Dear design office,

We fit out clay brickworks with setting lines and keep the robots on lease, so each one moves from works to works and gets hard use. We need a four-axis palletizing robot that sets whole layers of bricks on kiln cars, about 100 a year.

Gripper and bricks together weigh 1600 kg, in layers up to 1.2 m square. The tool face must stay level and reach 2.5 m from the slew axis. At 2 m it must work from the height of the mounting face to 900 mm above it. The base turns at least 160° each way, against mechanical stops. We want a layer set every 30 s, a quarter turn away and within 3 mm. The robots run 4,000 hours a year, and no main wear part should need changing within 8,000 hours. The load must stay up when the power fails.

The robot stands on our pedestal, which has a flat, closed top and twelve M20 screws from below on a 500 mm circle. Cables therefore arrive from the side, above that top. Grippers fit ISO 9409-1-200-12-M16 and need air at 6 bar. The supply is 400 V three-phase, with 16.6 kW allowed for the motors' rated power. Motors and electrical boxes must be IP65, in abrasive dust at 5 to 40 °C. Ducts limit the arm to 1.9 m above the mounting face in any pose, and our floors limit the robot to 1500 kg without gripper.

Each robot should cost under 45,000 euros to build, without its control cabinet.

We expect a machine builder with its own machining, welding, sheet metal and paint shops, and the usual foundries, forges, moulders, extruders, gear cutters and hardeners within reach.

Regards,
Purchasing, setting lines

## Design

**What 1600 kg at arm's length asks**

The load weighs 15.7 kN. At 2.5 m it tips the slew bearing with 15.7 × 2.5 = 39 kN m. Its inertia about the slew axis is 1600 × 2.5² = 10,000 kg m², or some 12,000 with the arms. A layer 1.2 m square has 1600 × 1.2² / 6 = 384 kg m² about the tool axis. The slew therefore needs a large drive, the tool a small one, and the lift is the hard part.

**A folding arm under the ducts**

A column with a lifting carriage is the obvious rival. With guides 1 m apart, 39 kN m puts 39 kN on each end of the carriage. That metre plus 0.9 m of travel uses up the 1.9 m of height before any drive is added.

I choose two arms of 1000 mm. The shoulder stands 680 mm forward of the slew axis, and the tool axis 265 mm beyond the wrist pivot. With the arms opened to 145°, the reach is 680 + 265 + 2000 × sin 72.5° = 2,852 mm. At 2.5 m they are only 102° apart, well away from straight.

**Cylinders instead of big reducers**

Driven at its pivot, the shoulder would need a reducer for 15.7 × 1.555 = 24 kN m. Such gearboxes would take a large share of 45,000 euros. Hydraulic cylinders would need a power pack and servo valves in brick dust.

I use electric ball-screw cylinders on levers of 340 mm at the shoulder and 350 mm at the elbow. Each has a 5.5 kW motor folded beside the barrel, belt pulleys of 22 and 56 teeth and a 40 x 10 screw. Rated thrust is 27 × 56/22 × 2π/0.010 × 0.9 = 38.9 kN, at 125 mm/s. Two belts run side by side, because the brake sits on the motor and a single broken belt would drop the load.

**Fitting the lift into 16.6 kW**

With the forearm level, the payload alone asks at least 15.7 × 1000/350 = 45 kN of the elbow cylinder. With the arms' weight and slanting levers, I estimate up to 81 kN at the shoulder and 76 kN at the elbow. Motors for that would be about 11 kW each, and the total nearly 28 kW. A counterweight 0.8 m behind the shoulder that balanced half of 24 kN m would weigh 1.5 t, the whole mass allowance.

Two bought hydraulic struts with nitrogen accumulators carry the difference. The upper arm's pulls, with 1,348 mm² at 152 to 224 bar: 20 to 30 kN. The forearm's pushes, with 1,590 mm² at 180 to 241 bar: 29 to 38 kN. By estimate this leaves the screws 38 kN at most.

**Keeping the tool face level**

The load hangs 265 mm ahead of the wrist pivot, which makes 4.2 kN m. A driven wrist would put another motor and reducer at the end of the arm. Two parallelograms in series do it without power: a rod from turret to rocker, and one from rocker to wrist. With the forearm level, the front rod works on 260 mm and pulls 4.2/0.26 = 16 kN. Both rods are 50 x 6 tube with welded forks, bored after welding so that their length matches the arms.

**Turning the base, and stopping it**

A four-point slewing ring with 114 outside teeth of module 6 carries the turret. A 3.8 kW motor drives it through a 50:1 reducer and an 18-tooth pinion: 15 × 317 × 0.9 = 4.3 kN m rated, 9 kN m peak. At peak the teeth press with 9/0.342/cos 20° = 28 kN, and the reducer bears 15 kN radially. A cage round the pinion therefore carries a needle bearing beyond it, which takes three fifths.

Two drives preloaded against each other would remove the play, but cost a second motor and reducer. With one, 0.1 mm of backlash and 3 arcmin in the reducer give about ±0.6 mm at full reach. The cost aim decides for one.

The range is ±180° with 40° of overrun at each end, 440° in all. A fixed stop cannot allow more than a turn. A lug under the turret therefore meets a buffer on a slider, and takes it along to the end of a groove in the base plate.

**Leads that wind instead of twist**

The pedestal is closed, so the leads enter a terminal box beside the base and run along a channel under the plate. A straight climb of 0.3 m would twist them by 220/0.3 = 730° per metre, against a rating of 180°. They lie instead in a flat band, coiled six turns on a fixed tray. At the stop, at 220°, the innermost 15 mm lead closes from 133 to 133 × 6/6.61 = 121 mm, which is 8.0 diameters; it needs 7.5. A loose core keeps single turns above that limit too.

**The tool axis**

A 1.8 kW motor, a 40:1 reducer and gears of 18 and 78 teeth give 6 × 173 × 0.9 = 0.93 kN m, and 2 kN m peak. That turns the layer at up to 5 rad/s². Wheel and flange clamp the inner ring of a crossed roller bearing, and air and signals pass through the hollow wheel.

**Iron where the shape is hard, bar where it is round**

Turret, arms, rocker and wrist housing are ductile iron, sand-cast. At 100 a year the patterns pay. Welded boxes would need jigs and stress relief for the same hollows, lever eyes and bearing seats. The castings get 1.5° of draft and 3 mm of stock in the cored seats, and cored rooms carry the leads.

Pins, shafts and caps are turned from 42CrMo4 or C45. The base plate is flame-cut S355, 39.5 mm thick. The cylinder barrels are sawn from one aluminium extrusion in two lengths, with grooves that keep the nut from turning. The connector bracket, the cable tray and the cable hanger are laser-cut sheet.

**Pivots that shut out brick dust**

The main pivots run in pairs of taper roller bearings: 90 mm bore at the shoulder, 70 mm at elbow and wrist. Each shaft is held fast in both cheeks round it, and ties them together. The outer seals' lips face outward, so fresh grease pushes dirt out. The eyes in the castings, for rods and struts, have sealed, PTFE-lined spherical bearings.

**Building and servicing it**

The slewing ring goes onto the base plate, and the turret onto the ring. Tray, core and coiled leads go in through the turret's open top, and the slew drive follows. Then come the upper arm, the two cylinders built and belted on the bench, the forearm, rocker, wrist, rods and struts. The accumulators are charged last.

For service, an M8 screw through a cylinder's belt cover locks its arm. Grease nipples serve every rolling pivot, and each strut has a test coupling to let its oil down.

**Check against the brief**

- Payload 1600 kg: to be tested. The estimated 38 kN is close to the 38.9 kN rating, and may reach 45 kN briefly near freezing or at 45 °C, within the 116 kN peak. The slewing ring's moment rating and the castings' fatigue strength must be worked out before release.
- Reach: met, 2.85 m against 2.5 m.
- Working height at 2 m: met with the whole strokes, but open until the limit switches' places are known. From 0 to 900 mm the elbow cylinder uses +118 to -184 mm of its +208 to -252, and the shoulder cylinder -7 to -185 mm of its +255 to -220.
- Level tool face: met in geometry by the equal, parallel links. Tilt from play and bending has yet to be calculated.
- Slew: range met, ±180° against 160°. The stops are open: at full speed the slew holds 4.6 kJ and a buffer takes 0.9 kJ, so switches that cut the motor's power and drop the brake at ±180° must be added.
- A layer every 30 s: to be tested. Two quarter turns take about 6 s and four lifting moves about 12 s, which leaves 12 s for the gripper.
- Within 3 mm: to be tested. Slew play takes up to ±0.8 mm with the ring's run-out.
- 8,000 hours: to be tested. I estimate over 20,000 for the ball screws and 11,000 for their thrust bearings, which are a service part. Belts, strut seals, lined eyes, slewing ring and coiled leads need a life sum too.
- Power failure: met on paper. The brakes hold 72 × 56/22 × 2π/0.010 = 115 kN against 81, even with a strut empty.
- Pedestal, side entry and tool face: met, with twelve M20 threads on 500 mm, a terminal box 2 mm above the mounting face, and twelve M16 threads on 200 mm.
- Air: met; the rotary union is rated 10 bar against 6.
- Supply: met, 400 V and 3.8 + 5.5 + 5.5 + 1.8 = 16.6 kW.
- IP65: to be tested on motors, cylinders, boxes and connectors. The castings are open, so dust will settle in them and on the coiled leads, which need a cover that isn't in the model yet.
- 5 to 40 °C: to be tested. By estimate the struts peak at 328 bar at 45 °C, and are rated 350.
- Height: met, at most 0.285 + 0.996 + 0.331 + 0.070 = 1.68 m at the forearm's tail, against 1.9 m.
- Mass: met by estimate, 1,300 kg against 1,500 kg.
- Cost: not costed; quotes must be set against the 45,000 euros. The cylinders, the bought struts, the single slew drive and the castings serve it.
- 100 a year: the processes suit it.
- Moves between works: open. The M8 screws lock the arms, but lifting points for the whole robot are still missing.

Some weak spots stay open. Thick places in the castings, above all the turret's far ring seat, must be checked for voids on the first pours. The cylinders' rubber stops take only setting-up speed; drives and brakes must stop full speed. So that a failed driver can't run the load into them, or fold or open the arms too far, limit switches must still be added before release at both ends of each cylinder's stroke and of the angle between the arms. They must cut the motors' power and drop the brakes early enough to stop full speed short of the rubber. This need is missed: the model doesn't have these switches yet. If a brake takes 0.1 s to bite, a cylinder at full speed runs on by 125 × 0.1 = 12.5 mm before it is braked at all, and the rubber lies only 5 mm past the stroke's end. The switches must therefore trip inside the stroke, yet with the tool 2 m out and 900 mm up the shoulder cylinder is already within 35 mm of its end. Still to be worked out are the stopping distances under load and with worn brakes, the switching points and the strokes and arm angles that they leave, the switches' seats, and a way for their leads through the slew's coil. Drive flange, shoulder trunnion and shoulder cap are reamed together with their turret, so they can't be swapped between robots.

design.py (build123d, millimetres) builds the pieces and their assembly, and ends with product, the parts list, where each made piece names the folder of its shop programs. Part 1 of 5:

FILE: design.py
"""Four-axis palletizing robot for 1600 kg: slewing turret, two arms on ball-screw cylinders, level wrist."""

import math
from collections import defaultdict, namedtuple
from functools import cache

from build123d import *


def polar(radius, angle, about=(0, 0)):
    return about[0] + radius * math.cos(math.radians(angle)), about[1] + radius * math.sin(math.radians(angle))


def plus(a, b):
    return a[0] + b[0], a[1] + b[1]


def heading(a, b):
    return math.degrees(math.atan2(b[1] - a[1], b[0] - a[0]))


def bolt_circle(diameter, count, start=0, about=(0, 0)):
    return [polar(diameter / 2, start + 360 * k / count, about) for k in range(count)]


def corners(half_x, half_y, about=(0, 0)):
    return [plus(about, (i * half_x, j * half_y)) for i, j in ((1, 1), (-1, 1), (-1, -1), (1, -1))]


# ---- Linkage: points are (x, z) in the arm's plane, with the slew axis at x = 0 and the mounting face at z = 0
ARM = 1000  # upper arm and forearm alike
ARM_ANGLE, FOREARM_ANGLE = 128.5, 39.5  # shoulder to elbow; wrist to elbow
SHOULDER = (-680, 285)
ELBOW = polar(ARM, ARM_ANGLE, SHOULDER)
WRIST = polar(-ARM, FOREARM_ANGLE, ELBOW)
TAIL, TAIL_ANGLE = 350, 26  # the forearm's lever
LEVER, LEVER_ANGLE = 340, -49.5  # the upper arm's lever
TAIL_PIN = polar(TAIL, FOREARM_ANGLE + TAIL_ANGLE, ELBOW)
LEVER_PIN = polar(LEVER, ARM_ANGLE + LEVER_ANGLE, SHOULDER)
HORN_PIN = polar(345, 105.5, SHOULDER)  # the upper arm's strut
FRONT_EYE, REAR_EYE, LOW_EYE = (-375, 260), (315, 265), (-35, -245)  # the rocker's eyes, from the elbow
REAR_PIN = plus(SHOULDER, REAR_EYE)  # the rear rod's foot
ELBOW_TRUNNION, SHOULDER_TRUNNION = (-390, 540), (595, 465)
ELBOW_Y, SHOULDER_Y, LINK_Y = -100, 85, 202  # planes of the two cylinders, and of rods and struts
TOOL_X = -265  # the tool axis, from the wrist pivot

# ---- Threads and holes
PITCH = {4: 0.7, 5: 0.8, 6: 1, 8: 1.25, 10: 1.5, 12: 1.75, 16: 2, 20: 2.5}
TAP_DRILL = {4: 3.3, 5: 4.2, 6: 5, 8: 6.8, 10: 8.5, 12: 10.2, 16: 14, 20: 17.5}
CLEARANCE = {4: 4.5, 5: 5.5, 6: 6.6, 8: 9, 10: 11, 16: 17.5}
HEAD = {4: (7, 3), 5: (8.5, 4), 6: (10, 5), 8: (13, 6), 10: (16, 8), 16: (24, 14)}  # ISO 4762: head, key
HEXAGON = {10: (16, 6.4), 16: (24, 10)}  # ISO 4017: across flats, height
COUNTERBORE = {8: (14, 8), 10: (17.5, 10.5), 16: (26, 16)}
Plug = namedtuple("Plug", "thread long collar thick key")  # DIN 908
PORT_PLUG, ACCESS_PLUG = Plug((10, 1), 8, 14, 3, 5), Plug((24, 1.5), 14, 29, 4, 12)
DRILL_POINT = 0.3  # height of a 118 degree point, in diameters
JIG_HOLE = 8.5  # holes that hold a casting on the machine's table
REST = 4  # flats this deep, on which turret and wrist housing rest on the machine's table
DRAFT, STOCK = 1.5, 3  # castings: degrees; machining stock
SLIP, PLAY = 0.03, 0.25  # come off a shaft or spigot that slides into an H7 bore, or into a milled one; a bought spigot's seat is wider instead
PRESS = 0.05  # comes off the seat of a bought ring, bush or seal
DOWEL_POSITION = 0.02  # the zone of the zero block's dowel holes; their bush plate also serves for the turret's
EDGE = 1  # lead-in chamfers
SEAL_LEAD = (1.5, 4)  # a cone, so deep and long, leads a journal in against a seal's lip
SHIM = 1  # sets a pair of taper roller bearings, or fills a gap: a pack of leaves, picked to suit and drawn as one sheet
BUFFER_T = 20  # rubber at the end stops of cylinders and elbow

# ---- Base and slew axis
BASE_D, BASE_T, BASE_BORE = 690, 39.5, 270
PEDESTAL_PCD, PEDESTAL_SCREWS = 500, 12  # M20, from below
TONGUE_ANGLE, TONGUE_R, TONGUE_W, TONGUE_STOCK = -62, 440, 280, 2  # the connector bracket's seat
TONGUE_SCREWS, TONGUE_SCREW_Z = (400, 426), 20
CHANNEL_W, CHANNEL_H, GROMMET_T, INNER_GROMMET_R = 76, 30, 8, 235  # cable way under the plate
CHANNEL_FLARE = [(75, -26, 11), (75, -86, 11), (215, -26, 11)]  # along and across the tongue: here the leads turn into the well
# Over the turret's floor the leads lie side by side in a flat band, coiled clockwise from a fixed tray up to the turret's hanger. The slew winds
# and unwinds the coil: a core that is free to turn keeps every bend over 7.5 diameters, and pillars and the turret's walls fence it in
SLEW_COIL_TURNS, SLEW_COIL_PITCH = 6, 16
TRAY_D, TRAY_T, CORE_D, CORE_WALL, CORE_L = 394, 4, 130, 10, 130
TRAY_OPENING = (68, 130, 20, 150, 12)  # the leads come up through it: radii, angles, corner
PILLAR_D, PILLAR_WALL, PILLAR_L = 16, 2.5, 126
TRAY_PILLARS, PIER_R, PIER_ROOT, PIER_ANGLE = bolt_circle(92, 3), 62, 12, 45  # they stand on a pier in the base plate's bore; their screws' heads centre the core
FENCE_PILLARS = [polar(209, angle) for angle in (10, 40, 145, 180, 215)]
TRAY_Z = BASE_T + PILLAR_L
COIL_CLAMP, COIL_CLAMP_EDGE, COIL_CLAMP_SINK, COIL_GROMMET = (130, 24, 25), 5, (8, 18), (106, 20)  # one at each end of the coil
COIL_CLAMP_R, TRAY_CLAMP_SHIFT = 124.5, 7.5  # the tray's stands further out by this, to clear the core
POWER_D, WRIST_POWER_D, SIGNAL_D, HOSE_D, HOSE_BORE, EARTH_D = 15, 11, 7, 10, 6.5, 5  # screened PUR robot cables, rated for steady flexing at 7.5 diameters and for torsion of 180 degrees a metre
ENTRY, ENTRY_CUT, ENTRY_HOLES, ENTRY_Z, ENTRY_PITCH = (147, 58, 20), (112, 36), (130, 32), 34, 21  # cable entry frame for a 24B cut-out
# A lead's place on its connector, in the entry frame (column, row), in the channel, in the coil's band (radius, up), and in the wrist's bundle
Lane = namedtuple("Lane", "d connector contact entry across height band strand", defaults=(None,) * 4)
LANES = {
    "slew": (Lane(POWER_D, 0, (9, -20), (-1, -1), -9, 10, (150, 0)), Lane(SIGNAL_D, 1, (0, -22), (0, -1), 5, 7, (82.5, 4))),
    "shoulder": (Lane(POWER_D, 0, (-8, -20), (-2, -1), -28, 10, (167, 0)), Lane(SIGNAL_D, 1, (-12, -16), (-2, 1), -31, 24, (91.5, 4))),
    "elbow": (Lane(POWER_D, 2, (-9, -20), (1, -1), 19, 10, (133, 0)), Lane(SIGNAL_D, 1, (12, -16), (1.8, 1), 31, 22, (96, -4))),
    "tool": (Lane(WRIST_POWER_D, 2, (8, -20), (2, -1), 10, 22.5, (118, 0), (5.5, 0)), Lane(SIGNAL_D, 1, (5, -8), (1, 1), 21.5, 24, (87, -4), (0, 7.5))),
    "gripper": (Lane(SIGNAL_D, 1, (-4, -8), (0, 1), -7, 24, (78, -4), (0, -7.5)), Lane(HOSE_D, None, None, (-1, 1), -18.5, 23, (105.5, 0), (-5.5, 0))),
}
EARTH_LANE = Lane(EARTH_D, 2, (-9, 2), (2.3, 1))
EARTH_AT, EARTH_LUG = 105, (14, 1.5, 26)  # the earth screw on the tongue's milled, unpainted end; its lug's eye, thickness and length
ZERO_R, ZERO_LUG_R, ZERO_PIN = 392, 20, 10  # a pin, pushed up through lug and block, sets the slew zero
ZERO_FACE, ZERO_BLOCK, ZERO_Z, ZERO_SCREWS = 370, (44, 70, 42), 44, 22
ZERO_DOWEL, ZERO_DOWELS, ZERO_RIB = (6, 20), 10, (-388, -360, 84, 150)
BRACKET_R, BRACKET_T, BRACKET_BEND = 570, 5, 6
BRACKET_ARM_R, BRACKET_ARM_Z, BRACKET_ARM_CORNER = 386, (2, 38), 12
TERMINAL_W, TERMINAL_H, TERMINAL_D = TONGUE_W - 2 * (BRACKET_BEND + BRACKET_T), 122, 74  # the box behind the connectors
TERMINAL_Z = BRACKET_ARM_Z[0] + TERMINAL_H / 2  # all of it stands above the mounting face
TERMINAL_WALL, TERMINAL_CORNER, AIR_INLET_AT = 14, 6, (28, 86)
TERMINAL_BACK = BRACKET_R + BRACKET_T
TERMINAL_FRONT = TERMINAL_BACK + TERMINAL_D
CONNECTOR_YS, CONNECTOR_Z = (-76, 0, 76), 72
CONNECTOR_HOLES, CONNECTOR_CUT, INSERT = (32, 83), (35, 65), (34, 57, 22)  # heavy-duty connectors, size 10B
CONNECTOR_FLANGE, CONNECTOR_BODY, HOOD_H = (44, 93, 4), (43, 73, 29), 57
PIN_Z = (12, 22)  # the robot is the load, so it has the pins; the cabinet's live leads end in shrouded sockets
POWER_PINS, SIGNAL_PINS = [(4, 20, 18, 2, 3), (1.6, 6, 8, 2, 6)], [(1.6, 4.8, 6.5, 6, 7)]  # diameter, pitches and counts across and along
RING_MODULE, RING_TEETH, SLEW_PINION_TEETH = 6, 114, 18
RING_BORE, RING_BALLS, RING_W, RING_H = 480, 582, 70, 80
RING_OUTER_PCD, RING_OUTER_SCREWS, RING_INNER_PCD, RING_INNER_HOLES = 626, 20, 530, 32
RING_DOWELS = bolt_circle(RING_OUTER_PCD, 2, TONGUE_ANGLE + 90)  # in the base plate the first has a round hole, and the second a slot that points at it
RING_SLOT = (14, 12.05, 26)  # length, width, depth
RACE_NIPPLES = bolt_circle(RING_INNER_PCD, 2, 90 + 180 / RING_INNER_HOLES)  # lead through the inner ring to the balls
ACCESS = (0, RING_OUTER_PCD / 2)  # the turret is slewed to bring this hole over each of the outer ring's screws
# A lug under the turret meets a buffer on a slider, and takes it along to the end of its groove in the base plate; so the slew has a whole turn and a stop each way.
# At full speed, load and reach the slew holds 4.6 kJ, which the drive takes out in 30 degrees of the overrun. The brake alone, dropped
# at the range's end with 0.1 s of delay, leaves a buffer 0.2 kJ at 21 kN; worn to three quarters of its torque, 0.8 kJ at 47 kN
SLEW_RANGE, SLEW_OVERRUN = 180, 40
SLEW_BUFFER, BUFFER_STUD, STOP_R, STOP_Z = (70, 100), (12, 20), 175, 86
STOP_LUG_R, STOP_LUG_Z, STOP_LUG_ANGLE = (143, 226), 46, 27  # each angle runs from the piece's middle to the middle of a buffer that touches it
SLIDER_R, SLIDER_H, SLIDER_ANGLE = (147, 211), 100, 36  # it lies under the turret's floor, which keeps its tenon in the groove
TENON_W, TENON_H, TENON_ANGLE, TENON_PLAY = 40, 10, 10, 0.4
SLIDER_TRAVEL = SLIDER_ANGLE + STOP_LUG_ANGLE + SLEW_RANGE + SLEW_OVERRUN - 180
HANGER_X, HANGER_Y, HANGER_Z, HANGER_T, HANGER_BEND = 55, (-64, 16), 303, 5, 6  # carries the coil's upper clamp, and keeps the core down
HANGER_SHELF = [(180, -10, 10), (-150, -10, 10), (-150, -130, 10), (50, -110, 30), (180, -24, 10)]  # the leads fan out on it, clear of the coil
HANGER_CLIP = (-151, -80)  # here the wrist's leads leave it
HANGER_SCREWS, HANGER_SEAT_Z = [(-16, -50), (16, -50)], 414
TURRET_SCREWS = (0, 1, 2, 3, 6, 7, 8, 9, 10, 13, 14, 15, 17, 18, 19, 22, 23, 24, 25, 26, 27, 28, 31)  # those clear of the walls and the rib
SLEW_DRIVE_ANGLE = -63
SLEW_DRIVE = polar(RING_MODULE * (RING_TEETH + SLEW_PINION_TEETH) / 2, SLEW_DRIVE_ANGLE)
SLEW_PINION_W = 45
# The drive flange slides this far each way in the turret. It is set to 0.05 of backlash at the ring's marked high tooth, and is then reamed
# together with the turret. With run-out and gearbox, the play is under 0.8 each way at the full reach
MESH_SHIFT, SLEW_BACKLASH = 0.5, 0.1
DRIVE_DOWEL = (10, 30)  # two hold the flange in the turret, and one clocks the gearbox on the flange
DOWEL_SLOT = (11, 10.05, 16)  # length, width, depth: the gearbox is centred by its spigot, so its dowel stands in a radial slot
DRIVE_SEAT_Z, DRIVE_BORE = 157, 174  # every screw on the turret's floor has a seat at this height
DRIVE_FLANGE_D, DRIVE_FLANGE_T, DRIVE_FLANGE_PCD = 224, 12, 200
# The flange reaches round the pinion to its outboard bearing. Two flats (from its axis, up to z) clear the ring's teeth and its screws
CAGE_FLOOR, CAGE_FLATS = 2, [(44, 114), (66, 129)]

# ---- Turret: outlines are rounds (x, z, radius) joined by tangents; a negative radius is a hollow
SEAT_Z, SEAT_R, PILOT_R, PILOT_H = BASE_T + RING_H, 290, 222, 7
SKIRT_R, LOBE_R, SKIRT_WALL, SKIRT_Z, CEILING_Z, FLOOR_Z = 375, 126, 18, 42, 132, 160
SKIRT_LIP, SKIRT_MOUTH, LOBE_HOLE = 7, 706, 180  # a floor under the skirt keeps fingers from the teeth; the drive flange's cage fills its hole
TURRET_Y, TURRET_WALL, CHEEK_Y, CHEEK_T = 218, 24, 220, 36
PAD_ANGLE, PIVOT_H = 23.5, 45  # the rear pads' normal; a trunnion above its pad
REAR_PAD = polar(-PIVOT_H, PAD_ANGLE, SHOULDER_TRUNNION)
FRAME = [(*SHOULDER, 100), (-400, 937, 800), (330, 177, 40), (576, 372, 17), (519, 503, 17), (350, 490, 30), (170, 560, -140), (-535, 390, 30), (-625, 470, -85)]
FRAME_PLAN = [(-900, -230), (-8, -230), (470, -33), (700, -33), (700, 203), (420, 203), (70, 230), (-900, 230)]
# The cored walls stand 4 clear of the cylinders' bearing blocks, which swing between them
FRAME_ROOM_PLAN = [(-850, -184), (-520, -184), (-500, -194), (15, -194), (494, 1), (650, 1), (650, 169), (400, 169), (200, 194), (-500, 194), (-520, 184), (-850, 184)]
FRAME_ROOM_SIDE = [(-850, 140), (-590, 140), (-590, 192), (-400, FLOOR_Z), (332, FLOOR_Z), (500, 316), (500, 200), (650, 200), (650, 560), (-850, 560)]
TOWER = [(248, 150), (205, 408)]  # the cone over the ring: radius, height
DECK = [(-120, 8), (200, 8), (200, -230), (-120, -230)], 392  # plan, underside
HORN = [(*SHOULDER, 104), (-555, 390, 12), (-594, 418, -30), (*HORN_PIN, 46)]
HORN_GROOVE = [(-662, 420, 15), (-726, 560, 11)]
REAR_HORN = [(-500, 388, 20), (-190, 385, 20), (-232, 473, -60), (*REAR_PIN, 46), (-472, 443, -30)]  # it flares into the wall
REAR_HORN_RAMP = [(198, 430), (250, 430), (250, 700), (170, 700), (170, 535)]  # y, z: here it thickens from the wall to its eye
FRONT_PAD = [(-528, 405, 16), (-272, 405, 16), (-316, 484, 16), (-492, 484, 16)]
RIB = [(-490, 168, 16), (-240, 148, 8), (-255, 188, -30), (-316, 484, 16), (-470, 484, 16)]  # it flares into the floor
FRONT_PAD_Y, RIB_Y = (-220, -184), (-16, 16)  # the cap on the shoulder cylinder's rod pin swings past the rib, 4 clear
LEDGE = [(-212, (-535, -115, 335, 412)), (-234, (-505, -150, 392, 410))]  # y; x from, to, z from, to
WINDOWS = [[(-505, 240, 26), (-412, 240, 26), (-412, 296, 26), (-505, 296, 26)], [(-62, 222, 22), (14, 222, 22), (-28, 284, 24)], [(345, 272, 44), (365, 292, 44)]]
CLAMP_HOLES = [(-417, 345), (-256, 345)]
CLIP_HOLE, REAR_JIG, TURRET_JIG_PCD = (-569, 325), [(510, 410), (485, 445), (495, 365)], 330
NIPPLE_ANGLE, NIPPLE_AT, DRAIN_AT = -114, (68, -21), (57, -121)  # on the skirt's flat side: for the teeth's grease, fresh and spent

# ---- Shoulder pivot: a flanged trunnion runs through both taper roller bearings 32018 into a cap, and ties the cheeks together
SHOULDER_BEARING, SHOULDER_SEAL, FOOT_SEAL = (90, 140, 32), (110, 140, 12), (90, 130, 12)
TRUNNION_FACE, TRUNNION_D, TRUNNION_T, TRUNNION_PCD, TRUNNION_RECESS = 218, 194, 24, 150, (90, 12)
TRUNNION_TURN, TRUNNION_BORE, DOWEL = -5, 112, 12
TRUNNION_END, TRUNNION_TIE_PCD, TRUNNION_TIES = 211, 60, 6  # its far end is screwed to the cap, and is faced to give 0.05 of preload
PIVOT_DOWEL = (DOWEL, 50)
FOOT_R, FOOT_W, FOOT_SEAT, FOOT_CAGE_ROOM = 95, 177, 132, 4

# ---- Upper arm: x from shoulder to elbow, y toward its underside, z toward the near side. Rows are x, y from, to, z from, to
ARM_ROWS = [(0, -85, 72, -168, 168), (150, -86, 56, -160, 160), (320, -78, 52, -150, 150), (480, -67, 53, -149, 149), (630, -57, 57, -140, 140), (790, -55, 67, -132, 132), (900, -64, 74, -132, 132), (ARM, -72, 72, -132, 132)]
ARM_ROOM_ROWS = [(0, -60, 50, -112, 112), (90, -66, 40, -113, 113), (200, -64, 34, -136, 136), (320, -58, 32, -130, 130), (480, -47, 33, -129, 129), (630, -37, 37, -120, 120), (740, -35, 43, -112, 112), (840, -37, 50, -110, 110), (912, -42, 53, -110, 110)]
ARM_PARTING, ARM_CORNER = -42, 24
FORK_X, FORK_GAP, FORK_FACE, BOSS_R = 830, 82, 135, 82
EAR = [(50, -10, 60), (*polar(LEVER, LEVER_ANGLE), 62), (500, -255, -200), (500, -20, 20)]
EAR_GAP, EAR_FACE, EAR_SPOT, EAR_BOSS, EAR_BOSS_R = 35, 57, 9, 29.5, 44  # from a cylinder's plane; the rod end finds its own place between the cast bosses
ARM_WINDOW_X, EAR_JIG = 260, (285, -130)
ARM_LUG = [(755, 50, 22), (755, 80, 11)]
FOOT_WINDOW_ANGLE = -135  # the cables' way in
ARM_CLIP = (ARM_WINDOW_X, -53, 0)  # a pad in the hollow, across from the window, where a clip grips the wrist's leads
DRESS_XS, DRESS_Z = (125, 266, 605), 105  # screws in the underside, for the clamps of the user's hoses
FOLD_BRIDGE, FOLD_PAD = [(820, 24), (878, 24), (878, 31), (840, 69), (820, 69)], (50, 120)  # its buffer meets the forearm when the arms are 45 degrees apart

# ---- Forearm: x from the elbow toward the tail, y up, z toward the near side
FOREARM_ROWS = [(-ARM, -46, 66, -72, 72), (-830, -42, 68, -72, 72), (-670, -43, 66, -72, 72), (-460, -43, 73, -72, 72), (-317, -44, 86, -72, 72), (-197, -45, 110, -72, 72), (-55, -42, 153, -72, 72), (30, -22, 174, -72, 72), (100, 28, 190, -66, 74), (145, 54, 204, -41, 114), (190, 68, 214, -1, 154), (245, 78, 221, 32, 160), (300, 82, 224, 35, 160), (400, 82, 224, 35, 160)]
FOREARM_ROOM_ROWS = [(-ARM, -28, 48, -54, 54), (-830, -24, 50, -54, 54), (-670, -25, 48, -54, 54), (-460, -25, 55, -54, 54), (-317, -26, 68, -54, 54), (-197, -27, 91, -54, 54), (-55, -24, 134, -54, 54), (30, -2, 155, -54, 54), (100, 50, 171, -46, 54), (145, 74, 185, -18, 88), (190, 87, 195, 24, 130), (230, 93, 200, 67, 133)]
FOREARM_PARTING, FOREARM_CORNER, TAIL_R, TAIL_SLOT_X = 53, 17, 70, 205
HUB_R, HUB_W, HUB_SEAT, HUB_SLOT = 78, 78, 40, 24
HUB_SLOTS, HUB_LIP = {0: (-145, -29), -ARM: (79, 201)}, (70, 7.5)  # the cables' ways through the hubs; their round lips: place, radius
FOREARM_WINDOWS = [(-825, -1), (-345, -1), (-835, 1)]  # x; underside or top
WINDOW_L, WINDOW_W, FOREARM_WINDOW_Z = 120, 62, 10
FOREARM_CLIP = (FOREARM_WINDOWS[1][0], 56, FOREARM_WINDOW_Z)
CLIP_PAD_R, CLIP_PAD_H = 14, 16
SLEEVE = [(-815, 61), (-875, 103)]  # guards the air hose where it leaves the top window
LIFT_EYE_AT, LIFT_EYE_TILT, LIFT_EYE_Z, LIFT_EYE_SCREWS = (-122, 140), 17, 38, 110

# ---- Rubber-lined P-clips, which grip the wrist's leads in both arms
BUNDLE_CLIP_D = 22  # diameter of the cable, pipe or hose that it holds
BUNDLE_CLIP_W = 15  # width of the steel band
BUNDLE_CLIP_T = 1  # thickness of the band
BUNDLE_CLIP_LINER = 1.8  # thickness of the rubber under the band
BUNDLE_CLIP_BEND = 1.5  # inner radius of the upper leg's bend
BUNDLE_CLIP_HOLE = 6.4  # screw hole
BUNDLE_CLIP_HX = 21  # from the bundle's axis to the screw, whose head passes the loop
BUNDLE_CLIP_END = 29  # from the bundle's axis to the legs' end
BUNDLE_CLIP_RUN = 8.5  # straight rubber on the lower leg
BUNDLE_CLIP_ARC = 299  # how far the rubber goes round the loop
BUNDLE_CLIP_WIDE = 17.4  # width over the rubber

# ---- Elbow and wrist pivots: a shaft in taper roller bearings 32014, carried by two caps
PIVOT_BEARING, PIVOT_SEAL, INNER_SEAL = (70, 110, 25), (85, 110, 12), (70, 85, 8)
CAP_D, CAP_T, CAP_PCD, CAP_RING = 148, 16, 122, (76, 2)
CAP_JACKS, CAP_NIPPLE = 157.5, (48, 292.5)  # the angle of two holes for jacking screws; the wrist cap's nipple: radius, angle
CAP_WAY_Z, CAP_WAY_STEP = 6, 34  # a stepped and plugged drilling leads from that nipple to the shaft
CAGE_ROOM = (100, 5)  # behind a cup: the shoulder's bore, and its depth
SHAFT_HALF, SHAFT_PCD, TIE_PCD = 129, 40, 56  # the shaft is screwed to both caps; its length is faced to give 0.05 of preload
GREASE_WAY, GREASE_HOLE, GREASE_ANGLE = 17.5, 4, 270  # along a shaft, and from there to each bearing
STUB_D = (84, 62)  # a strut's stub, at root and shoulder
ROCKER_HUB, ROCKER_SEAT = 42, 5  # half widths

# ---- Rocker, rods and pins
ROCKER = [(*FRONT_EYE, 56), (-310, 90, -114), (-210, -150, -138), (*LOW_EYE, 48), (-110, -110, 176), (215, -30, -140), (262, 112, -100), (*REAR_EYE, 53)]
ROCKER_WINDOW = [(-196, 236, 18), (-8, 246, 150), (168, 236, 18)]  # its bottom sweeps over the hub and joins the two spokes
ROCKER_RIM = [(-330, 307, 11), (300, 307, 11)]
ROCKER_T, EYE_T, EYE_R = 28, 32, 48
ROCKER_JIG = [(-20, 275), (0, -120), (70, 70)]
EYE_BEARING = (40, 62, 22, 40)  # spherical plain bearing with a wide inner ring: bore, outside, widths
EYE_SHOULDER = 56
CLEVIS_R, CLEVIS_W, CLEVIS_GAP, CLEVIS_THROAT, CLEVIS_L, CLEVIS_SOCKET = 38, 80, 40.2, 64, 92, 14
TUBE_D, TUBE_WALL = 50, 6
PIN_HEAD, CAP_THICK = 50, 8
PIN_HEAD_T = 2.5  # a link pin's head is low: the elbow cylinder swings past the one on the turret's horn
ROD_PIN_D, ROD_PIN_HEAD, ROD_BALL_W = 50, 70, 51
WASHER_D, PINION_WASHER_D, WASHER_T = 38, 31, 6

# ---- Wrist housing, from the wrist pivot
WRIST_R, WRIST_Z, WRIST_TOP, WRIST_SEAT, WRIST_CEILING = 165, -158, -50, -53, -65
WRIST_EAR = [(0, 0, 77), (-262, -92, 16), (-185, -138, 14), (-108, -167, -60)]
WRIST_EAR_T, WRIST_JIG, LEVER_JIG = 33, (-105, -12), (-362, 170)
WRIST_NIPPLES, NIPPLE_ROOF = [(TOOL_X - 100, 45), (TOOL_X + 100, 45)], -47.7  # grease the tool gear
# The levelling lever flares into a hollow lobe of the housing's whole depth, with a haunch on its inner face
WRIST_LEVER = [(-382, -146, 10), (-210, -146, 10), (-226, -72, 26), (-180, 72, -112), (*FRONT_EYE, 50)]
WRIST_LOBE, LEVER_HAUNCH = [(-228, 186, 16), (-372, 186, 16)], 45
LOBE_POCKET = [(-348, -106, 24), (-262, -106, 24)]
TOOL_BEARING, TOOL_INNER_PCD, TOOL_OUTER_PCD, TOOL_BEARING_Z = (160, 295, 35), 184, 270, -146  # crossed rollers
TOOL_SEAL, NECK_SEAL, TOOL_BORE = (260, 300, 12), (80, 100, 10), 60
TOOL_MODULE, WHEEL_TEETH, TOOL_PINION_TEETH, TOOL_GEAR_Z, TOOL_GEAR_W, TOOL_BACKLASH = 3, 78, 18, -94, 26, 0.24
TOOL_DRIVE_ANGLE = 232
TOOL_DRIVE = polar(TOOL_MODULE * (WHEEL_TEETH + TOOL_PINION_TEETH) / 2, TOOL_DRIVE_ANGLE, (TOOL_X, 0))
GEAR_ROOM_R, PINION_ROOM_R, TOOL_PAD, TOOL_PAD_Z = 126, 35, 114, -103
SHELF_R, SHELF_Z = 117, -95  # a shelf under the pinion carries its outboard bearing; the wheel goes past it off centre
RELIEF_THREAD, RELIEF_AT = (10, 1), (-80, 12)  # in the pad's side
FLANGE_Z, FLANGE_PCD, FLANGE_PILOT, FLANGE_HUB = -186, 200, (125, 8), 215  # tool face: ISO 9409-1-200-12-M16, pilot H7, one dowel
FLANGE_WEB, FLANGE_ROOM, PORT_Y, PORT_THREAD, DRAIN_D = 12, 80, 23, (16, 1.5), 6  # the air's rotary union lies on the axis, between socket and drain
TOOL_ZERO, TOOL_ZERO_ZS = (6, 6), (-173, -136)  # a gauge with two pins, in flange and housing, sets the tool axis' zero
BOX, BOX_Z, BOX_Y = (125, 80, 64), 18, 12
STAND_T, STAND_BEND, STAND_Y, STAND_FOOT, STAND_SCREWS, BOX_SCREWS = 4, 4, 54, 96, (40, 82), (45, 6)
WEIGHT_D, WEIGHT_H, WEIGHT_NECK = 750, 430, 70

# ---- Cylinders: z along the rod from the trunnions, y toward the motor, x toward the near side
BARREL, BARREL_BORE, BARREL_CORNER, PORTS = 112, 96, 6, 44
GROOVE_AT, GROOVE_W, GROOVE_DEEP, KEYWAY_W, KEYWAY_DEEP, HONING = 30, 6, 4, 12.4, 4, 0.45
ELBOW_BARREL_L, SHOULDER_EXTRA = 720, 110  # the shoulder cylinder is longer by this
BLOCK_W, BLOCK_Z, BLOCK_WEB, BLOCK_WEB_D, BLOCK_PILOT = 160, (-25, 45), (5, 15), 76, (104, 5)
THRUST_BEARING, THRUST_SEAL, LOCK_NUT = (40, 90, 25.25), (60, 90, 8), (60, 20)  # 31308
BUFFER_SEAT_Z, BUFFER_SEAT_BORES = (37, 42, 50), (84, 54)  # centres the barrel on the block, and carries the rear stop ring
STUD_D, STUD_PLAY, BUSH_D, BUSH_L = 45, 0.12, 55, 35  # the bearing block's trunnions in their bushes
LUG_T, LUG_R, LUG_FOOT, LUG_SCREWS = 33, 52, (78, 22), 58
LUG_DOWEL, LUG_DOWELS = (16, 40), 36  # take the cylinder's thrust along the pad
LUG_X = BLOCK_W / 2 + 0.2 + BUSH_L - LUG_T / 2
BELT_PITCH, BELT_TEETH, BELT_W, MOTOR_TEETH, SCREW_TEETH, BELT_CENTRES = 8, 83, 20, 22, 56, 170.5
BELT_TAKE_UP = 2  # two jack bolts slide the motor up to this far each way, to tension the belts
TENSION_BLOCK, TENSION_SCREWS, JACK_BOLTS = (144, 50, 24), (62, -8), (40, 14)
BREATHER, BREATHER_Z = (10, 1), 32  # lets the air in and out that the rod displaces
PULLEY_Z, PULLEY_W, PULLEY_RIM, PULLEY_DIVIDER = -42, 49, 3, 2
SCREW_LOCK = (0, -58)  # an M8 screw through cover and pulley locks the arm for service; at the stroke's last whole turn it sets the axis' zero
HOUSING_H, HOUSING_FLOOR, HOUSING_CORNER, COVER_T = 78, 15, 10, 5
HOUSING_ROOM = [(PORTS, -PORTS, 31), (PORTS, PORTS, 31), (0, BELT_CENTRES, 44), (-PORTS, PORTS, 31), (-PORTS, -PORTS, 31)]
COVER_SCREWS = [(i * 72, y) for y in (-72, 145, 200) for i in (1, -1)]
SCREW_D, LEAD, SCREW_END, SCREW_TIP, SCREW_COLLAR = 40, 10, 700, (25, 20), (50, 56)
NUT_D, NUT_L, NUT_FLANGE, NUT_PCD = 66, 121, (93, 18), 80
PISTON_D, PISTON_L, PISTON_THREAD, BAND_D, BAND_W, BAND_ZS = 95, 157, (60, 2, 35), 92.8, 15, (4, 136)
PISTON_KEY, PISTON_KEY_Z, KEY_ANGLES = (12, 9, 90), 77, (90, 270)
FUNNEL, FUNNEL_Z = (6, 6), 27  # the ball nut's nipple, in the piston
ELBOW_PORT_Z, SHOULDER_PORT_Z = 75, 295  # plugs in the barrels: the nipple stands under them at strokes of -252 and 0
ROD_D, ROD_BORE, ELBOW_ROD_L, ROD_THREAD, ROD_END_L = 65, 45, 590, (48, 2, 45), 85
ROD_PLAY = 0.16  # ground off the rod, which leaves it a running fit once it is chromed and its bush is pressed in
FRONT_CAP_T, FRONT_CAP_SPIGOT, FRONT_CAP_NOSE, ROD_BUSH, WIPER = 20, 30, (82, 8), (70, 40), (75, 7)
STOP_RING, STOP_TUBE_L = (94, 68), 95  # each ring is met 5 past its stroke's end; at the shoulder a tube on the rod makes up the length

# ---- Servo motors and planetary reducers
Motor = namedtuple("Motor", "frame length cap spigot pcd screw flange shaft collar reach key kg name")
CYLINDER_MOTOR = Motor(150, 262, 42, 130, 165, 10, 16, 28, 17, 62, (8, 7, 36), 24, "AC servo motor 150 frame, 400 V 5.5 kW 13 A, 27 N m at 1950 rpm, 24 V brake of 72 N m, absolute encoder")
SLEW_MOTOR = Motor(130, 328, 30, 110, 145, 8, 14, 22, 5, 48, (6, 6, 32), 19, "AC servo motor 130 frame, 400 V 3.8 kW 10 A, 15 N m at 2400 rpm, 24 V brake of 20 N m, absolute encoder")
TOOL_MOTOR = Motor(100, 184, 36, 95, 115, 8, 12, 19, 5, 34, (6, 6, 22), 7, "AC servo motor 100 frame, 400 V 1.8 kW 5 A, 6 N m, 24 V brake, absolute encoder")
Spline = namedtuple("Spline", "count minor major wide")  # ISO 14, centred on its minor diameter
Reducer = namedtuple("Reducer", "motor nose foot foot_h pcd screw bolts case height spline shoulder reach end needles kg ratio name")
SLEW_REDUCER = Reducer(SLEW_MOTOR, (130, 42), 174, 64, 152, 10, (8, 22.5), 160, 163, Spline(8, 36, 40, 7), 59, 115, 10, (60, 68, 20), 24, 50, "planetary gearbox 50:1, size 160, splined shaft, 1600 N m peak, 15 kN radial, backlash 3 arcmin")
TOOL_REDUCER = Reducer(TOOL_MOTOR, (70, 10), 104, 42, 115, 8, (4, 0), 100, 95, Spline(6, 26, 30, 6), 15, 50, 8, (40, 47, 16), 5.5, 40, "planetary gearbox 40:1, size 100, splined shaft in taper roller bearings, 480 N m peak, 9 kN radial")
SPLINE_GRIP = 0.03  # a shaft's core and ribs are so much larger than its pinion's bore and slots
ADAPTER_H, CLAMP_PLUG = 24, (12, 5)  # a reducer's square top; the plug over its coupling's clamp screw, and that plug's key
MOTOR_SCREWS = [(22, 30), (-42, 50)]  # in a cylinder motor's side: for its leads' clip, and its earth
MOTOR_PAD, MOTOR_PAD_T = (-54, 40, 18, 62), 2  # the plate that they stand on
SOCKET_D, SOCKET_H = 23, 20  # M23 servo connectors

# ---- Hydraulic struts, from the fork's pin. The gas is charged at 20 C to the pressure given, and 0.1 l of oil is kept in reserve.
# Settled, they work at 152 to 224 and 180 to 241 bar. A whole stroke from rest with no loss of heat ends at 290 and 294 bar,
# or at 322 and 328 bar in a shop at 45 C
Strut = namedtuple("Strut", "tube bore stroke gland end rod port tilt test neck shell litres charge kg")
ARM_STRUT = Strut(62, 50, 350, 502, 576, 470, 545, -16, 0, 32, 138, 1.4, 140, 13)  # pulls
FOREARM_STRUT = Strut(60, 45, 400, 578, 645, 520, 150, 36, -90, 13, 180, 2.0, 170, 14)  # pushes
ACCUMULATOR_R, STRUT_BAR, TEST_THREAD = 76, 350, (10, 1)
STRUT_ROD, STRUT_PORT, GLAND_THREAD = 28, 22, 20


# ---- Features that many pieces share
UP = (Align.CENTER, Align.CENTER, Align.MIN)
FLIP = Rot(180, 0, 0)
Holes = namedtuple("Holes", "face spots d depth tap thread sink reamed fine", defaults=(0, 0, None, False, 0))


def facing(origin, normal, x_dir=None):
    return Plane(origin, x_dir or ((0, 1, 0) if abs(normal[0]) > 0.99 else (1, 0, 0)), normal)


def level(z, up=1):
    """The face at height z that looks up or down; its spots are given as seen from above."""
    return Plane((0, 0, z), (1, 0, 0), (0, 0, up))


def tapped(face, spots, size, thread, depth=None):
    return Holes(face, spots, TAP_DRILL[size], depth or thread + 3 * PITCH[size], size, thread)


def tapped_through(face, spots, size, wall):
    return tapped(face, spots, size, wall + 2 * PITCH[size], wall + 4 * PITCH[size])


def tapped_fine(face, spots, thread, wall):
    d, pitch = thread
    return Holes(face, spots, d - pitch, wall + 5 * pitch, d, wall + 3 * pitch, fine=pitch)


def doweled(face, spots, dowel):
    """Holes for one half of each dowel."""
    return Holes(face, spots, dowel[0], dowel[1] / 2 + 3, reamed=True)


def radial(r, angle, z=0):
    """The face that looks away from the z axis; spots are (up, round)."""
    return facing((*polar(r, angle), z), (*polar(1, angle), 0), (0, 0, 1))


def clear(face, spots, size, wall, sink=None):
    return Holes(face, spots, CLEARANCE[size], wall + 1, sink=sink)


def mouths(holes):
    """Where each hole of a set starts, with z pointing out of the metal."""
    hand = -1 if holes.face.z_dir.Z < -0.99 else 1
    return [holes.face.location * Pos(x, hand * y) for x, y in holes.spots]


def revolved(section):
    """A solid of revolution about z, from its half section (radius, z)."""
    return Solid.revolve(Face(Wire.make_polygon([(r, 0, z) for r, z in section])), 360, Axis.Z)


def drill_size(holes):
    return round(holes.d - (0.3 if holes.d <= 13 else 0.5), 1) if holes.reamed else holes.d


def drill(*sets):
    """Cuts sets of holes, each with its counterbore, thread and drill point, from the part in hand."""
    for h in sets:
        wall = [(h.d / 2, 1)]
        if h.tap:
            wall = [(h.tap / 2, 1), (h.tap / 2, -h.thread), (h.d / 2, -h.thread)]
        if h.sink:
            wall = [(h.sink[0] / 2, 1), (h.sink[0] / 2, -h.sink[1]), (h.d / 2, -h.sink[1])]
        floor = [(d / 2, -h.depth) for d in sorted({h.d, drill_size(h)}, reverse=True)]
        with Locations(*mouths(h)):
            add(revolved([(0, 1), *wall, *floor, (0, -h.depth - DRILL_POINT * drill_size(h))]), mode=Mode.SUBTRACT)


def disc(d, z0, z1, at=(0, 0), mode=Mode.ADD, on=Plane.XY):
    with Locations(on.location * Pos(*at, min(z0, z1))):
        Cylinder(d / 2, abs(z1 - z0), align=UP, mode=mode)


def bore(d, z0, z1, at=(0, 0), on=Plane.XY):
    disc(d, z0, z1, at, Mode.SUBTRACT, on)


def seat(steps, z, way, at=(0, 0), on=Plane.XY):
    """A stepped bore (diameter, depth) into the face at z, whose outside lies toward way; its mouth has a lead-in."""
    r, wall, top = steps[0][0] / 2, [], -EDGE
    for d, depth in steps:
        wall, top = wall + [(d / 2, top), (d / 2, -depth)], -depth
    with Locations(on.location * Pos(*at, z) * (FLIP if way < 0 else Pos())):
        add(revolved([(0, 5), (r + EDGE, 5), (r + EDGE, 0), *wall, (0, top)]), mode=Mode.SUBTRACT)

def stepped(z, *steps, inside=False, edge=EDGE):
    """One side of a turned section, rising from z through (diameter, end) steps, with its outer corners chamfered."""
    way, side = -1 if inside else 1, []
    for k, (d, end) in enumerate(steps):
        r = d / 2
        drops = [way * (r - steps[i][0] / 2) if 0 <= i < len(steps) else edge * 3 for i in (k - 1, k + 1)]
        low, high = (min(edge, drop / 2, (end - z) / 3) if drop > 0.4 else 0 for drop in drops)
        side += [(r - way * low, z), (r, z + low)] if low else [(r, z)]
        side += [(r, end - high), (r - way * high, end)] if high else [(r, end)]
        z = end
    return side


def led_in(side, d, z):
    """A side with a long cone in place of the chamfer at z on its diameter d."""
    deep, long = SEAL_LEAD
    moved = lambda r, at: (d / 2 - deep, z) if at == z else (r, z + math.copysign(long, at - z))
    return [moved(r, at) if abs(at - z) <= EDGE and abs(r - d / 2) < deep else (r, at) for r, at in side]


def turn(outside, inside=None):
    """Revolves the section between two sides into the part in hand."""
    inside = inside or [(0, outside[0][1]), (0, outside[-1][1])]
    add(revolved([*outside, *inside[::-1]]))


def tangents(rounds, inset=0):
    """The arcs (start, middle, end, centre, radius) of an outline that runs anticlockwise round rounds (x, y, radius)."""
    rounds, arcs = [(x, y, r - inset) for x, y, r in rounds], []
    normals = [heading(a, b) - math.degrees(math.acos((a[2] - b[2]) / math.dist(a[:2], b[:2]))) for a, b in zip(rounds, rounds[1:] + rounds[:1])]
    for (x, y, r), first, last in zip(rounds, normals[-1:] + normals, normals):
        sweep = (last - first) % 360 if r > 0 else -((first - last) % 360)
        arcs.append((*(polar(r, first + sweep * t, (x, y)) for t in (0, 0.5, 1)), (x, y), r))
    return arcs


def outline(rounds, inset=0):
    if len(rounds) == 1:
        return Face(Wire.make_circle(rounds[0][2] - inset, Plane((*rounds[0][:2], 0))))
    arcs = tangents(rounds, inset)
    return Face(Wire([e for a, b in zip(arcs, arcs[1:] + arcs[:1]) for e in (Edge.make_three_point_arc(*a[:3]), Edge.make_line(a[2], b[0]))]))


def rounded_box(x0, x1, y0, y1, r):
    return [(x0 + r, y0 + r, r), (x1 - r, y0 + r, r), (x1 - r, y1 - r, r), (x0 + r, y1 - r, r)]


def prism(shape, z0, z1, on=Plane.XY):
    """A straight extrusion of an outline of rounds, or of a polygon."""
    face = outline(shape) if len(shape[0]) == 3 else Face(Wire.make_polygon(shape))
    return on.location * Pos(0, 0, z0) * Solid.extrude(face, (0, 0, z1 - z0))


def slab(rounds, z0, z1, edge=4, parting=None, window=None, on=Plane.XY):
    """A cast plate from z0 to z1: drafted both ways from its parting, with rounded edges."""
    parting, halves = (z0 + z1) / 2 if parting is None else parting, []
    for height in (z1 - parting, z0 - parting):
        if height:
            with BuildPart() as half:
                extrude(outline(rounds), abs(height), taper=DRAFT)
                if window:
                    wide = outline(window, -abs(height) * math.tan(math.radians(DRAFT)))
                    add(Solid.extrude_taper(wide, (0, 0, abs(height)), DRAFT).mirror(Plane.XY.offset(abs(height) / 2)), mode=Mode.SUBTRACT)
                if edge:
                    fillet(half.faces().sort_by(Axis.Z)[-1].edges(), edge)
            halves.append(half.part if height > 0 else half.part.mirror(Plane.XY))
    return on.location * Pos(0, 0, parting) * (halves[0] + halves[1:] if halves[1:] else halves[0])


def roofed(rounds, z0, z1, reach, edge):
    """A cast table whose top falls away to both sides of y = 0, for draft, and reaches z1 at y = reach."""
    rise = math.tan(math.radians(DRAFT))
    with BuildPart() as table:
        add(prism(rounds, z0, z1 + 2 * reach * rise))
        add(prism([(-2 * reach, z0 - 1), (2 * reach, z0 - 1), (2 * reach, z1 - reach * rise), (0, z1 + reach * rise), (-2 * reach, z1 - reach * rise)], -999, 999, Plane.YZ), mode=Mode.INTERSECT)
        fillet([e for e in table.edges() if e.bounding_box().min.Z > (z0 + z1) / 2 and e.bounding_box().size.Y > 1], edge)
    return table.part


def flowing(rows, corner, parting, count=36):
    """A box section with round corners, lofted along x through rows; it is drafted both ways from z = parting."""
    rates = [[(v - u) / (b[0] - a[0]) for u, v in zip(a, b)] for a, b in zip(rows, rows[1:])]
    slopes = [rates[0], *([2 * p * q / (p + q) if p * q > 0 else 0 for p, q in zip(a, b)] for a, b in zip(rates, rates[1:])), rates[-1]]
    lean, sections = math.radians(DRAFT), []
    for i in range(count):
        x = rows[0][0] + (rows[-1][0] - rows[0][0]) * i / (count - 1)
        k = min(sum(row[0] <= x for row in rows), len(rows) - 1) - 1
        h = rows[k + 1][0] - rows[k][0]
        t = (x - rows[k][0]) / h
        _, y0, y1, z0, z1 = [(1 + 2 * t) * (1 - t) ** 2 * a + t * (1 - t) ** 2 * h * p + t * t * (3 - 2 * t) * b + t * t * (t - 1) * h * q for a, b, p, q in zip(rows[k], rows[k + 1], slopes[k], slopes[k + 1])]
        mid, runs = (z0 + z1) / 2 if parting is None else parting, []
        for way, z, first, last in ((1, z1, y1, y0), (-1, z0, y0, y1)):
            inward = corner / math.cos(lean) + (abs(z - mid) - corner) * math.tan(lean)
            runs.append([(first, mid)])
            for centre, angles in (((first - way * inward, z - way * corner), (DRAFT, 45, 90)), ((last + way * inward, z - way * corner), (90, 135, 180 - DRAFT))):
                runs.append([polar(way * corner, a, centre) for a in angles])
        runs = [[Vector(x, *p) for p in run] for run in runs]
        edges = []
        for run, after in zip(runs, runs[1:] + runs[:1]):
            edges += [Edge.make_three_point_arc(*run)] if len(run) == 3 else []
            edges.append(Edge.make_line(run[-1], after[0]))
        sections.append(Wire(edges))
    return Solid.make_loft(sections)


def gear_outline(module, teeth, backlash):
    """Involute spur teeth of 20 degrees, one of them on +x."""
    pitch_r = module * teeth / 2
    base, root, tip = pitch_r * math.cos(math.radians(20)), pitch_r - 1.25 * module, pitch_r + module
    involute = lambda r: math.degrees(math.tan(math.acos(min(base / r, 1))) - math.acos(min(base / r, 1)))
    half = lambda r: 90 / teeth - math.degrees(backlash / 2 / pitch_r) + involute(pitch_r) - involute(r)
    start, edges = max(base, root), []
    radii = [start + (tip - start) * t**1.5 for t in ((0, 0.25, 0.5, 0.75, 1) if teeth < 40 else (0, 0.6, 1))]
    foot = ((0, 0.38), (0.14, 0.14), (0.55, 0)) if start > root else ((0, 0),)  # the hob's fillet, in modules: up, aside
    for k in range(teeth):
        at = lambda r, way, aside=0, k=k: polar(r, 360 * k / teeth + way * (half(r) + math.degrees(aside * module / root)))
        for way in (-1, 1):
            edges += [Edge.make_three_point_arc(*(at(r, way) for r in radii[i : i + 3])) for i in range(0, len(radii) - 1, 2)]
            if start > root:
                hollow = [at(root + up * module, way, aside) for up, aside in foot]
                edges += [Edge.make_three_point_arc(*hollow), Edge.make_line(hollow[-1], at(start, way))]
        edges.append(Edge.make_three_point_arc(at(tip, -1), polar(tip, 360 * k / teeth), at(tip, 1)))
        edges.append(Edge.make_three_point_arc(at(root, 1, foot[0][1]), polar(root, 360 * (k + 0.5) / teeth), at(root, -1, foot[0][1], k + 1)))
    return Face(Wire.combine(edges)[0])


def key_seat(key, d, z, angle=0):
    """Cuts the seat of a DIN 6885 A key, centred at z on a shaft's side."""
    add(Rot(0, 0, angle) * prism([(0, z - (key[2] - key[0]) / 2, key[0] / 2), (0, z + (key[2] - key[0]) / 2, key[0] / 2)], key_floor(key, d), d, Plane.YZ), mode=Mode.SUBTRACT)


def key_floor(key, d):
    return d / 2 - {6: 3.5, 8: 4, 12: 5}[key[0]]


def key_top(key, d):
    return key_floor(key, d) + key[1] + 0.3


def spline_ribs(s, wide, tip):
    """The corners of a spline's ribs of that width and outer radius; their roots lie inside its minor diameter."""
    rib = [(s.minor / 2 - 2, -wide / 2), (tip, -wide / 2), (tip, wide / 2), (s.minor / 2 - 2, wide / 2)]
    return [polar(math.hypot(*p), heading((0, 0), p) + 360 * k / s.count) for k in range(s.count) for p in rib]


def spline_slots(s):
    return spline_ribs(s, s.wide, s.major / 2 + 0.3)


def keyed_bore(key, d, z0, z1):
    bore(d, z0, z1)
    add(prism(corners(key_top(key, d) / 2, key[0] / 2, (key_top(key, d) / 2, 0)), z0, z1), mode=Mode.SUBTRACT)


# ---- Castings: each is an outer body less its cored rooms, then machined. SIDE looks at the robot from its near side
SIDE = Plane.XZ
EYE_SEAT = [(EYE_BEARING[1] - PRESS, (EYE_T + EYE_BEARING[2]) / 2), (EYE_SHOULDER, EYE_T + 1)]
EYE_CORE = EYE_SHOULDER - 2 * STOCK
FOOT_SEATS = [(SHOULDER_BEARING[1] - PRESS, FOOT_W - FOOT_SEAT), (FOOT_SEAL[1] - PRESS, FOOT_W - FOOT_SEAT + FOOT_CAGE_ROOM + FOOT_SEAL[2])]
HUB_SEATS = [(PIVOT_BEARING[1] - PRESS, HUB_W - HUB_SEAT), (CAGE_ROOM[0], HUB_W - HUB_SEAT + CAGE_ROOM[1]), (INNER_SEAL[1] - PRESS, HUB_W - HUB_SEAT + CAGE_ROOM[1] + INNER_SEAL[2])]
FOOT_CORE, HUB_CORE = FOOT_SEAL[1] - 2 * STOCK, INNER_SEAL[1] - 2 * STOCK


def flank(y):
    """The face at y that looks away from the middle plane; spots are (x, z) on the near one, (-x, z) on the far one."""
    return facing((0, y, 0), (0, math.copysign(1, y), 0), (-math.copysign(1, y), 0, 0))


def on_flank(y, spots):
    return flank(y), [(-math.copysign(1, y) * x, z) for x, z in spots]


def turret_ribs():
    return [slab(FRONT_PAD, -FRONT_PAD_Y[1], -FRONT_PAD_Y[0], 3, on=SIDE), slab(RIB, -RIB_Y[1], -RIB_Y[0], 3, on=SIDE)]


def skirt_plan(inset=0):
    return [(0, 0, SKIRT_R - inset), (*SLEW_DRIVE, LOBE_R - inset)]


def with_rest(rounds, near, far):
    """An upright lever with a flat on top of its eye."""
    x, z, r = rounds[-1]
    with BuildPart() as lever:
        add(slab(rounds, near, far, 4, on=SIDE))
        add(slab(rounded_box(x - 300, x + 300, z - 600, z + r - REST, 10), near, far, 0, on=SIDE), mode=Mode.INTERSECT)
    return lever.part


@cache
def turret_body():
    with BuildPart() as body:
        add(slab(FRAME, -TURRET_Y, TURRET_Y, 9, on=SIDE))
        add(prism(FRAME_PLAN, 0, 700), mode=Mode.INTERSECT)
        with BuildPart() as tower:
            add(revolved([(0, TOWER[0][1]), *TOWER, (0, TOWER[1][1])]))
            fillet(tower.edges().group_by(Axis.Z)[-1], 12)
        add(roofed(skirt_plan(), SKIRT_Z - STOCK, FLOOR_Z + 2, SKIRT_R, 8))
        split(bisect_by=SIDE.offset(LOBE_R - SLEW_DRIVE[1] - REST), keep=Keep.BOTTOM)
        split(bisect_by=SIDE.offset(REST - SKIRT_R), keep=Keep.TOP)
        add(with_rest(HORN, LINK_Y - EYE_T / 2, LINK_Y + EYE_T / 2))
        add(slab(REAR_HORN, -LINK_Y - EYE_T / 2, -LINK_Y + EYE_T / 2, 4, on=SIDE))
        for way in (1, -1):
            add(slab([(*SHOULDER, HORN[0][2] + 1)], *sorted((way * (CHEEK_Y + 1), way * (CHEEK_Y - CHEEK_T - 1))), 4, on=SIDE))
        add(slab(rounded_box(*ZERO_RIB, 5), -10, 10, 3, on=SIDE))
        add(turret_ribs())
        loft([SIDE.offset(-y) * outline(rounded_box(*box, 8)) for y, box in LEDGE])
        add(slab(HORN_GROOVE, CHEEK_Y - 7, CHEEK_Y + 5, 5, CHEEK_Y + 5, on=SIDE), mode=Mode.SUBTRACT)
    return body.part


def stop_plan(radii, angle):
    """Lug or slider, to both sides of +x: each flank is square to a buffer whose middle lies at that angle."""
    halves = [angle - math.degrees(math.asin(SLEW_BUFFER[1] / 2 / r)) for r in radii]
    with BuildSketch() as plan:
        with BuildLine():
            for r, half in zip(radii, halves):
                CenterArc((0, 0), r, -half, 2 * half)
            for way in (1, -1):
                Line(*(polar(r, way * half) for r, half in zip(radii, halves)))
        make_face()
    return plan.face()


def stop_lug():
    return Pos(0, 0, STOP_LUG_Z) * Rot(0, 0, TONGUE_ANGLE) * Solid.extrude(stop_plan(STOP_LUG_R, STOP_LUG_ANGLE), (0, 0, CEILING_Z + 1 - STOP_LUG_Z))


@cache
def turret_rooms():
    with BuildPart() as inside:  # the open box that the arm's foot and the cylinders lie in
        add(prism(FRAME_ROOM_PLAN, 100, 600))
        add(prism(FRAME_ROOM_SIDE, -250, 250, SIDE), mode=Mode.INTERSECT)
        add(prism(DECK[0], DECK[1], 600), mode=Mode.SUBTRACT)
        add(revolved([(0, FLOOR_Z), (TOWER[0][0] - TURRET_WALL, FLOOR_Z), (TOWER[1][0] - TURRET_WALL + 4, DECK[1] - 6), (0, DECK[1] - 6)]))
        add(turret_ribs(), mode=Mode.SUBTRACT)
        add(prism(REAR_HORN_RAMP, -850, -200, Plane.YZ), mode=Mode.SUBTRACT)
        add(prism([(-850, 400), (-600, 400), (-600, 700), (-850, 700)], 170, 250, SIDE), mode=Mode.SUBTRACT)
    with BuildPart() as under:  # the slewing ring's room under the skirt
        add(prism(skirt_plan(SKIRT_WALL), SKIRT_Z + SKIRT_LIP, CEILING_Z))
        disc(SKIRT_MOUTH, SKIRT_Z - 5, SKIRT_Z + SKIRT_LIP)
        disc(LOBE_HOLE, SKIRT_Z - 5, SKIRT_Z + SKIRT_LIP, SLEW_DRIVE)
        turn_off = [(PILOT_R, SEAT_Z - PILOT_H), (RING_BORE / 2 + STOCK, SEAT_Z - PILOT_H), (RING_BORE / 2 + STOCK, SEAT_Z - STOCK), (SEAT_R - 2, SEAT_Z - STOCK), (SEAT_R + 4, CEILING_Z + 1), (PILOT_R - 8, CEILING_Z + 1)]
        add(revolved(turn_off), mode=Mode.SUBTRACT)
        add(stop_lug(), mode=Mode.SUBTRACT)
        disc(BASE_BORE, CEILING_Z - 5, FLOOR_Z + 5)
        disc(DRIVE_BORE - 2 * STOCK, CEILING_Z - 5, FLOOR_Z + 12, SLEW_DRIVE)
    windows = [slab(window, -TURRET_Y - 50, TURRET_Y + 50, 0, on=SIDE) for window in WINDOWS]
    pins = [prism([(*SHOULDER, TRUNNION_BORE / 2 - STOCK)], -CHEEK_Y - 5, CHEEK_Y + 5, SIDE), prism([(*HORN_PIN, EYE_CORE / 2)], 175, CHEEK_Y + 5, SIDE), prism([(*REAR_PIN, EYE_CORE / 2)], -CHEEK_Y - 5, -175, SIDE)]
    return [inside.part, under.part, *pins, *windows]


def trunnion_spots(count, start):
    return bolt_circle(TRUNNION_PCD, count, TRUNNION_TURN + start, SHOULDER)


def turret_holes():
    wall, lug_ys = TRUNNION_FACE - CHEEK_Y + CHEEK_T + 1, lambda y: (y - LUG_X, y + LUG_X)
    rear = facing((REAR_PAD[0], 0, REAR_PAD[1]), (*polar(1, PAD_ANGLE)[:1], 0, polar(1, PAD_ANGLE)[1]), (0, 1, 0))
    floor, front, skirt = level(DRIVE_SEAT_Z), level(ELBOW_TRUNNION[1] - PIVOT_H), radial(SKIRT_R, NIPPLE_ANGLE)
    zero = facing((-ZERO_FACE, 0, ZERO_Z + ZERO_BLOCK[2] / 2), (-1, 0, 0))
    on_front = lambda at: [(ELBOW_TRUNNION[0] + x, y) for y in lug_ys(ELBOW_Y) for x in (-at, at)]
    on_rear = lambda at: [(y, x) for y in lug_ys(SHOULDER_Y) for x in (-at, at)]
    return {
        "ring": clear(floor, [bolt_circle(RING_INNER_PCD, RING_INNER_HOLES)[k] for k in TURRET_SCREWS], 16, DRIVE_SEAT_Z - SEAT_Z + STOCK),
        "raceway": tapped(floor, RACE_NIPPLES, 6, 10, DRIVE_SEAT_Z - SEAT_Z + 1),
        "access": tapped_fine(floor, [ACCESS], ACCESS_PLUG.thread, DRIVE_SEAT_Z - CEILING_Z),
        "hanger": clear(level(HANGER_SEAT_Z), HANGER_SCREWS, 6, HANGER_SEAT_Z - DECK[1]),
        "fence": tapped(floor, FENCE_PILLARS, 10, 17, DRIVE_SEAT_Z - CEILING_Z + 2),
        "drive": tapped_through(level(DRIVE_SEAT_Z), bolt_circle(DRIVE_FLANGE_PCD, 8, SLEW_DRIVE_ANGLE + 22.5, SLEW_DRIVE), 10, DRIVE_SEAT_Z - CEILING_Z),
        "drive dowels": Holes(floor, bolt_circle(DRIVE_FLANGE_PCD, 2, SLEW_DRIVE_ANGLE + 90, SLEW_DRIVE), DRIVE_DOWEL[0], DRIVE_DOWEL[1] - DRIVE_FLANGE_T + 1, reamed=True),
        "jig": Holes(level(FLOOR_Z), bolt_circle(TURRET_JIG_PCD, 16, 15)[:10], JIG_HOLE, FLOOR_Z - CEILING_Z + 1),
        "near trunnion": tapped_through(*on_flank(-TRUNNION_FACE, trunnion_spots(8, 22.5)), 16, wall),
        "far trunnion": tapped_through(*on_flank(TRUNNION_FACE, trunnion_spots(8, 22.5)), 16, wall),
        "near dowels": Holes(*on_flank(-TRUNNION_FACE, trunnion_spots(2, 0)), DOWEL, wall + 3, reamed=True),
        "far dowels": Holes(*on_flank(TRUNNION_FACE, trunnion_spots(2, 0)), DOWEL, wall + 3, reamed=True),
        "front pads": tapped(front, on_front(LUG_SCREWS), 16, 36),
        "rear pads": tapped(rear, on_rear(LUG_SCREWS), 16, 36),
        "elbow dowels": doweled(front, on_front(LUG_DOWELS), LUG_DOWEL),
        "shoulder dowels": doweled(rear, on_rear(LUG_DOWELS), LUG_DOWEL),
        "zero block": tapped_through(zero, [(-ZERO_SCREWS, 0), (ZERO_SCREWS, 0)], 8, ZERO_FACE - SKIRT_R + SKIRT_WALL + 1),
        "zero dowels": doweled(zero, [(-ZERO_DOWELS, 0), (ZERO_DOWELS, 0)], ZERO_DOWEL),
        "near clamps": tapped_through(*on_flank(-TURRET_Y, CLAMP_HOLES), 8, TURRET_WALL),
        "far clamps": tapped_through(*on_flank(TURRET_Y, CLAMP_HOLES[1:]), 8, TURRET_WALL),
        "near clip": tapped(*on_flank(-TURRET_Y, [CLIP_HOLE]), 6, 16, CHEEK_T),
        "far clip": tapped(*on_flank(TURRET_Y, [CLIP_HOLE]), 6, 16, CHEEK_T),
        "near jig": Holes(*on_flank(FRAME_PLAN[3][1], REAR_JIG), JIG_HOLE, CHEEK_T + 1),
        "far jig": Holes(*on_flank(FRAME_PLAN[4][1], REAR_JIG), JIG_HOLE, CHEEK_T + 3),
        "nipple": tapped_through(skirt, [NIPPLE_AT], 6, SKIRT_WALL),
        "drain": tapped_fine(skirt, [DRAIN_AT], PORT_PLUG.thread, SKIRT_WALL),
    }


SPOT_FACES = {"ring": 28, "fence": 28, "raceway": 18, "access": 32, "hanger": 14}


def make_turret():
    with BuildPart() as turret:
        add(turret_body())
        add(turret_rooms(), mode=Mode.SUBTRACT)
        # the skirt's underside, and the slewing ring's seat and pilot
        split(bisect_by=Plane.XY.offset(SKIRT_Z))
        add(revolved([((RING_BORE - PLAY) / 2, SEAT_Z), (SEAT_R + 8, SEAT_Z), (SEAT_R + 8, SEAT_Z - PILOT_H - 1), ((RING_BORE - PLAY) / 2, SEAT_Z - PILOT_H - 1)]), mode=Mode.SUBTRACT)
        # the slew drive's seat, and spot faces for screws, nipples and plug
        bore(DRIVE_FLANGE_D + 2, DRIVE_SEAT_Z, FLOOR_Z + 20, SLEW_DRIVE)
        seat([(DRIVE_BORE, DRIVE_SEAT_Z - CEILING_Z + 1)], DRIVE_SEAT_Z, 1, SLEW_DRIVE)
        for name, d in SPOT_FACES.items():
            with Locations(*mouths(turret_holes()[name])):
                Cylinder(d / 2, 12, align=UP, mode=Mode.SUBTRACT)
        # trunnion seats and the two horns' eyes
        for way, pin in ((1, HORN_PIN), (-1, REAR_PIN)):
            bore(TRUNNION_D + 2, way * TRUNNION_FACE, way * (CHEEK_Y + 5), SHOULDER, SIDE)
            seat([(TRUNNION_BORE, CHEEK_T + 1)], way * TRUNNION_FACE, way, SHOULDER, SIDE)
            seat(EYE_SEAT, way * (LINK_Y + EYE_T / 2), way, pin, SIDE)
        # pads for the cylinder brackets and the zero block
        add(prism(corners(140, 130, (ELBOW_TRUNNION[0], ELBOW_Y)), ELBOW_TRUNNION[1] - PIVOT_H, 520), mode=Mode.SUBTRACT)
        add(prism(corners(130, 125, (SHOULDER_Y, 0)), 0, 20, turret_holes()["rear pads"].face), mode=Mode.SUBTRACT)
        add(prism(corners(10, 80, (-ZERO_FACE - 10, 0)), SKIRT_Z - 1, ZERO_Z + ZERO_BLOCK[2] + 2), mode=Mode.SUBTRACT)
        drill(*turret_holes().values())
    return turret.part
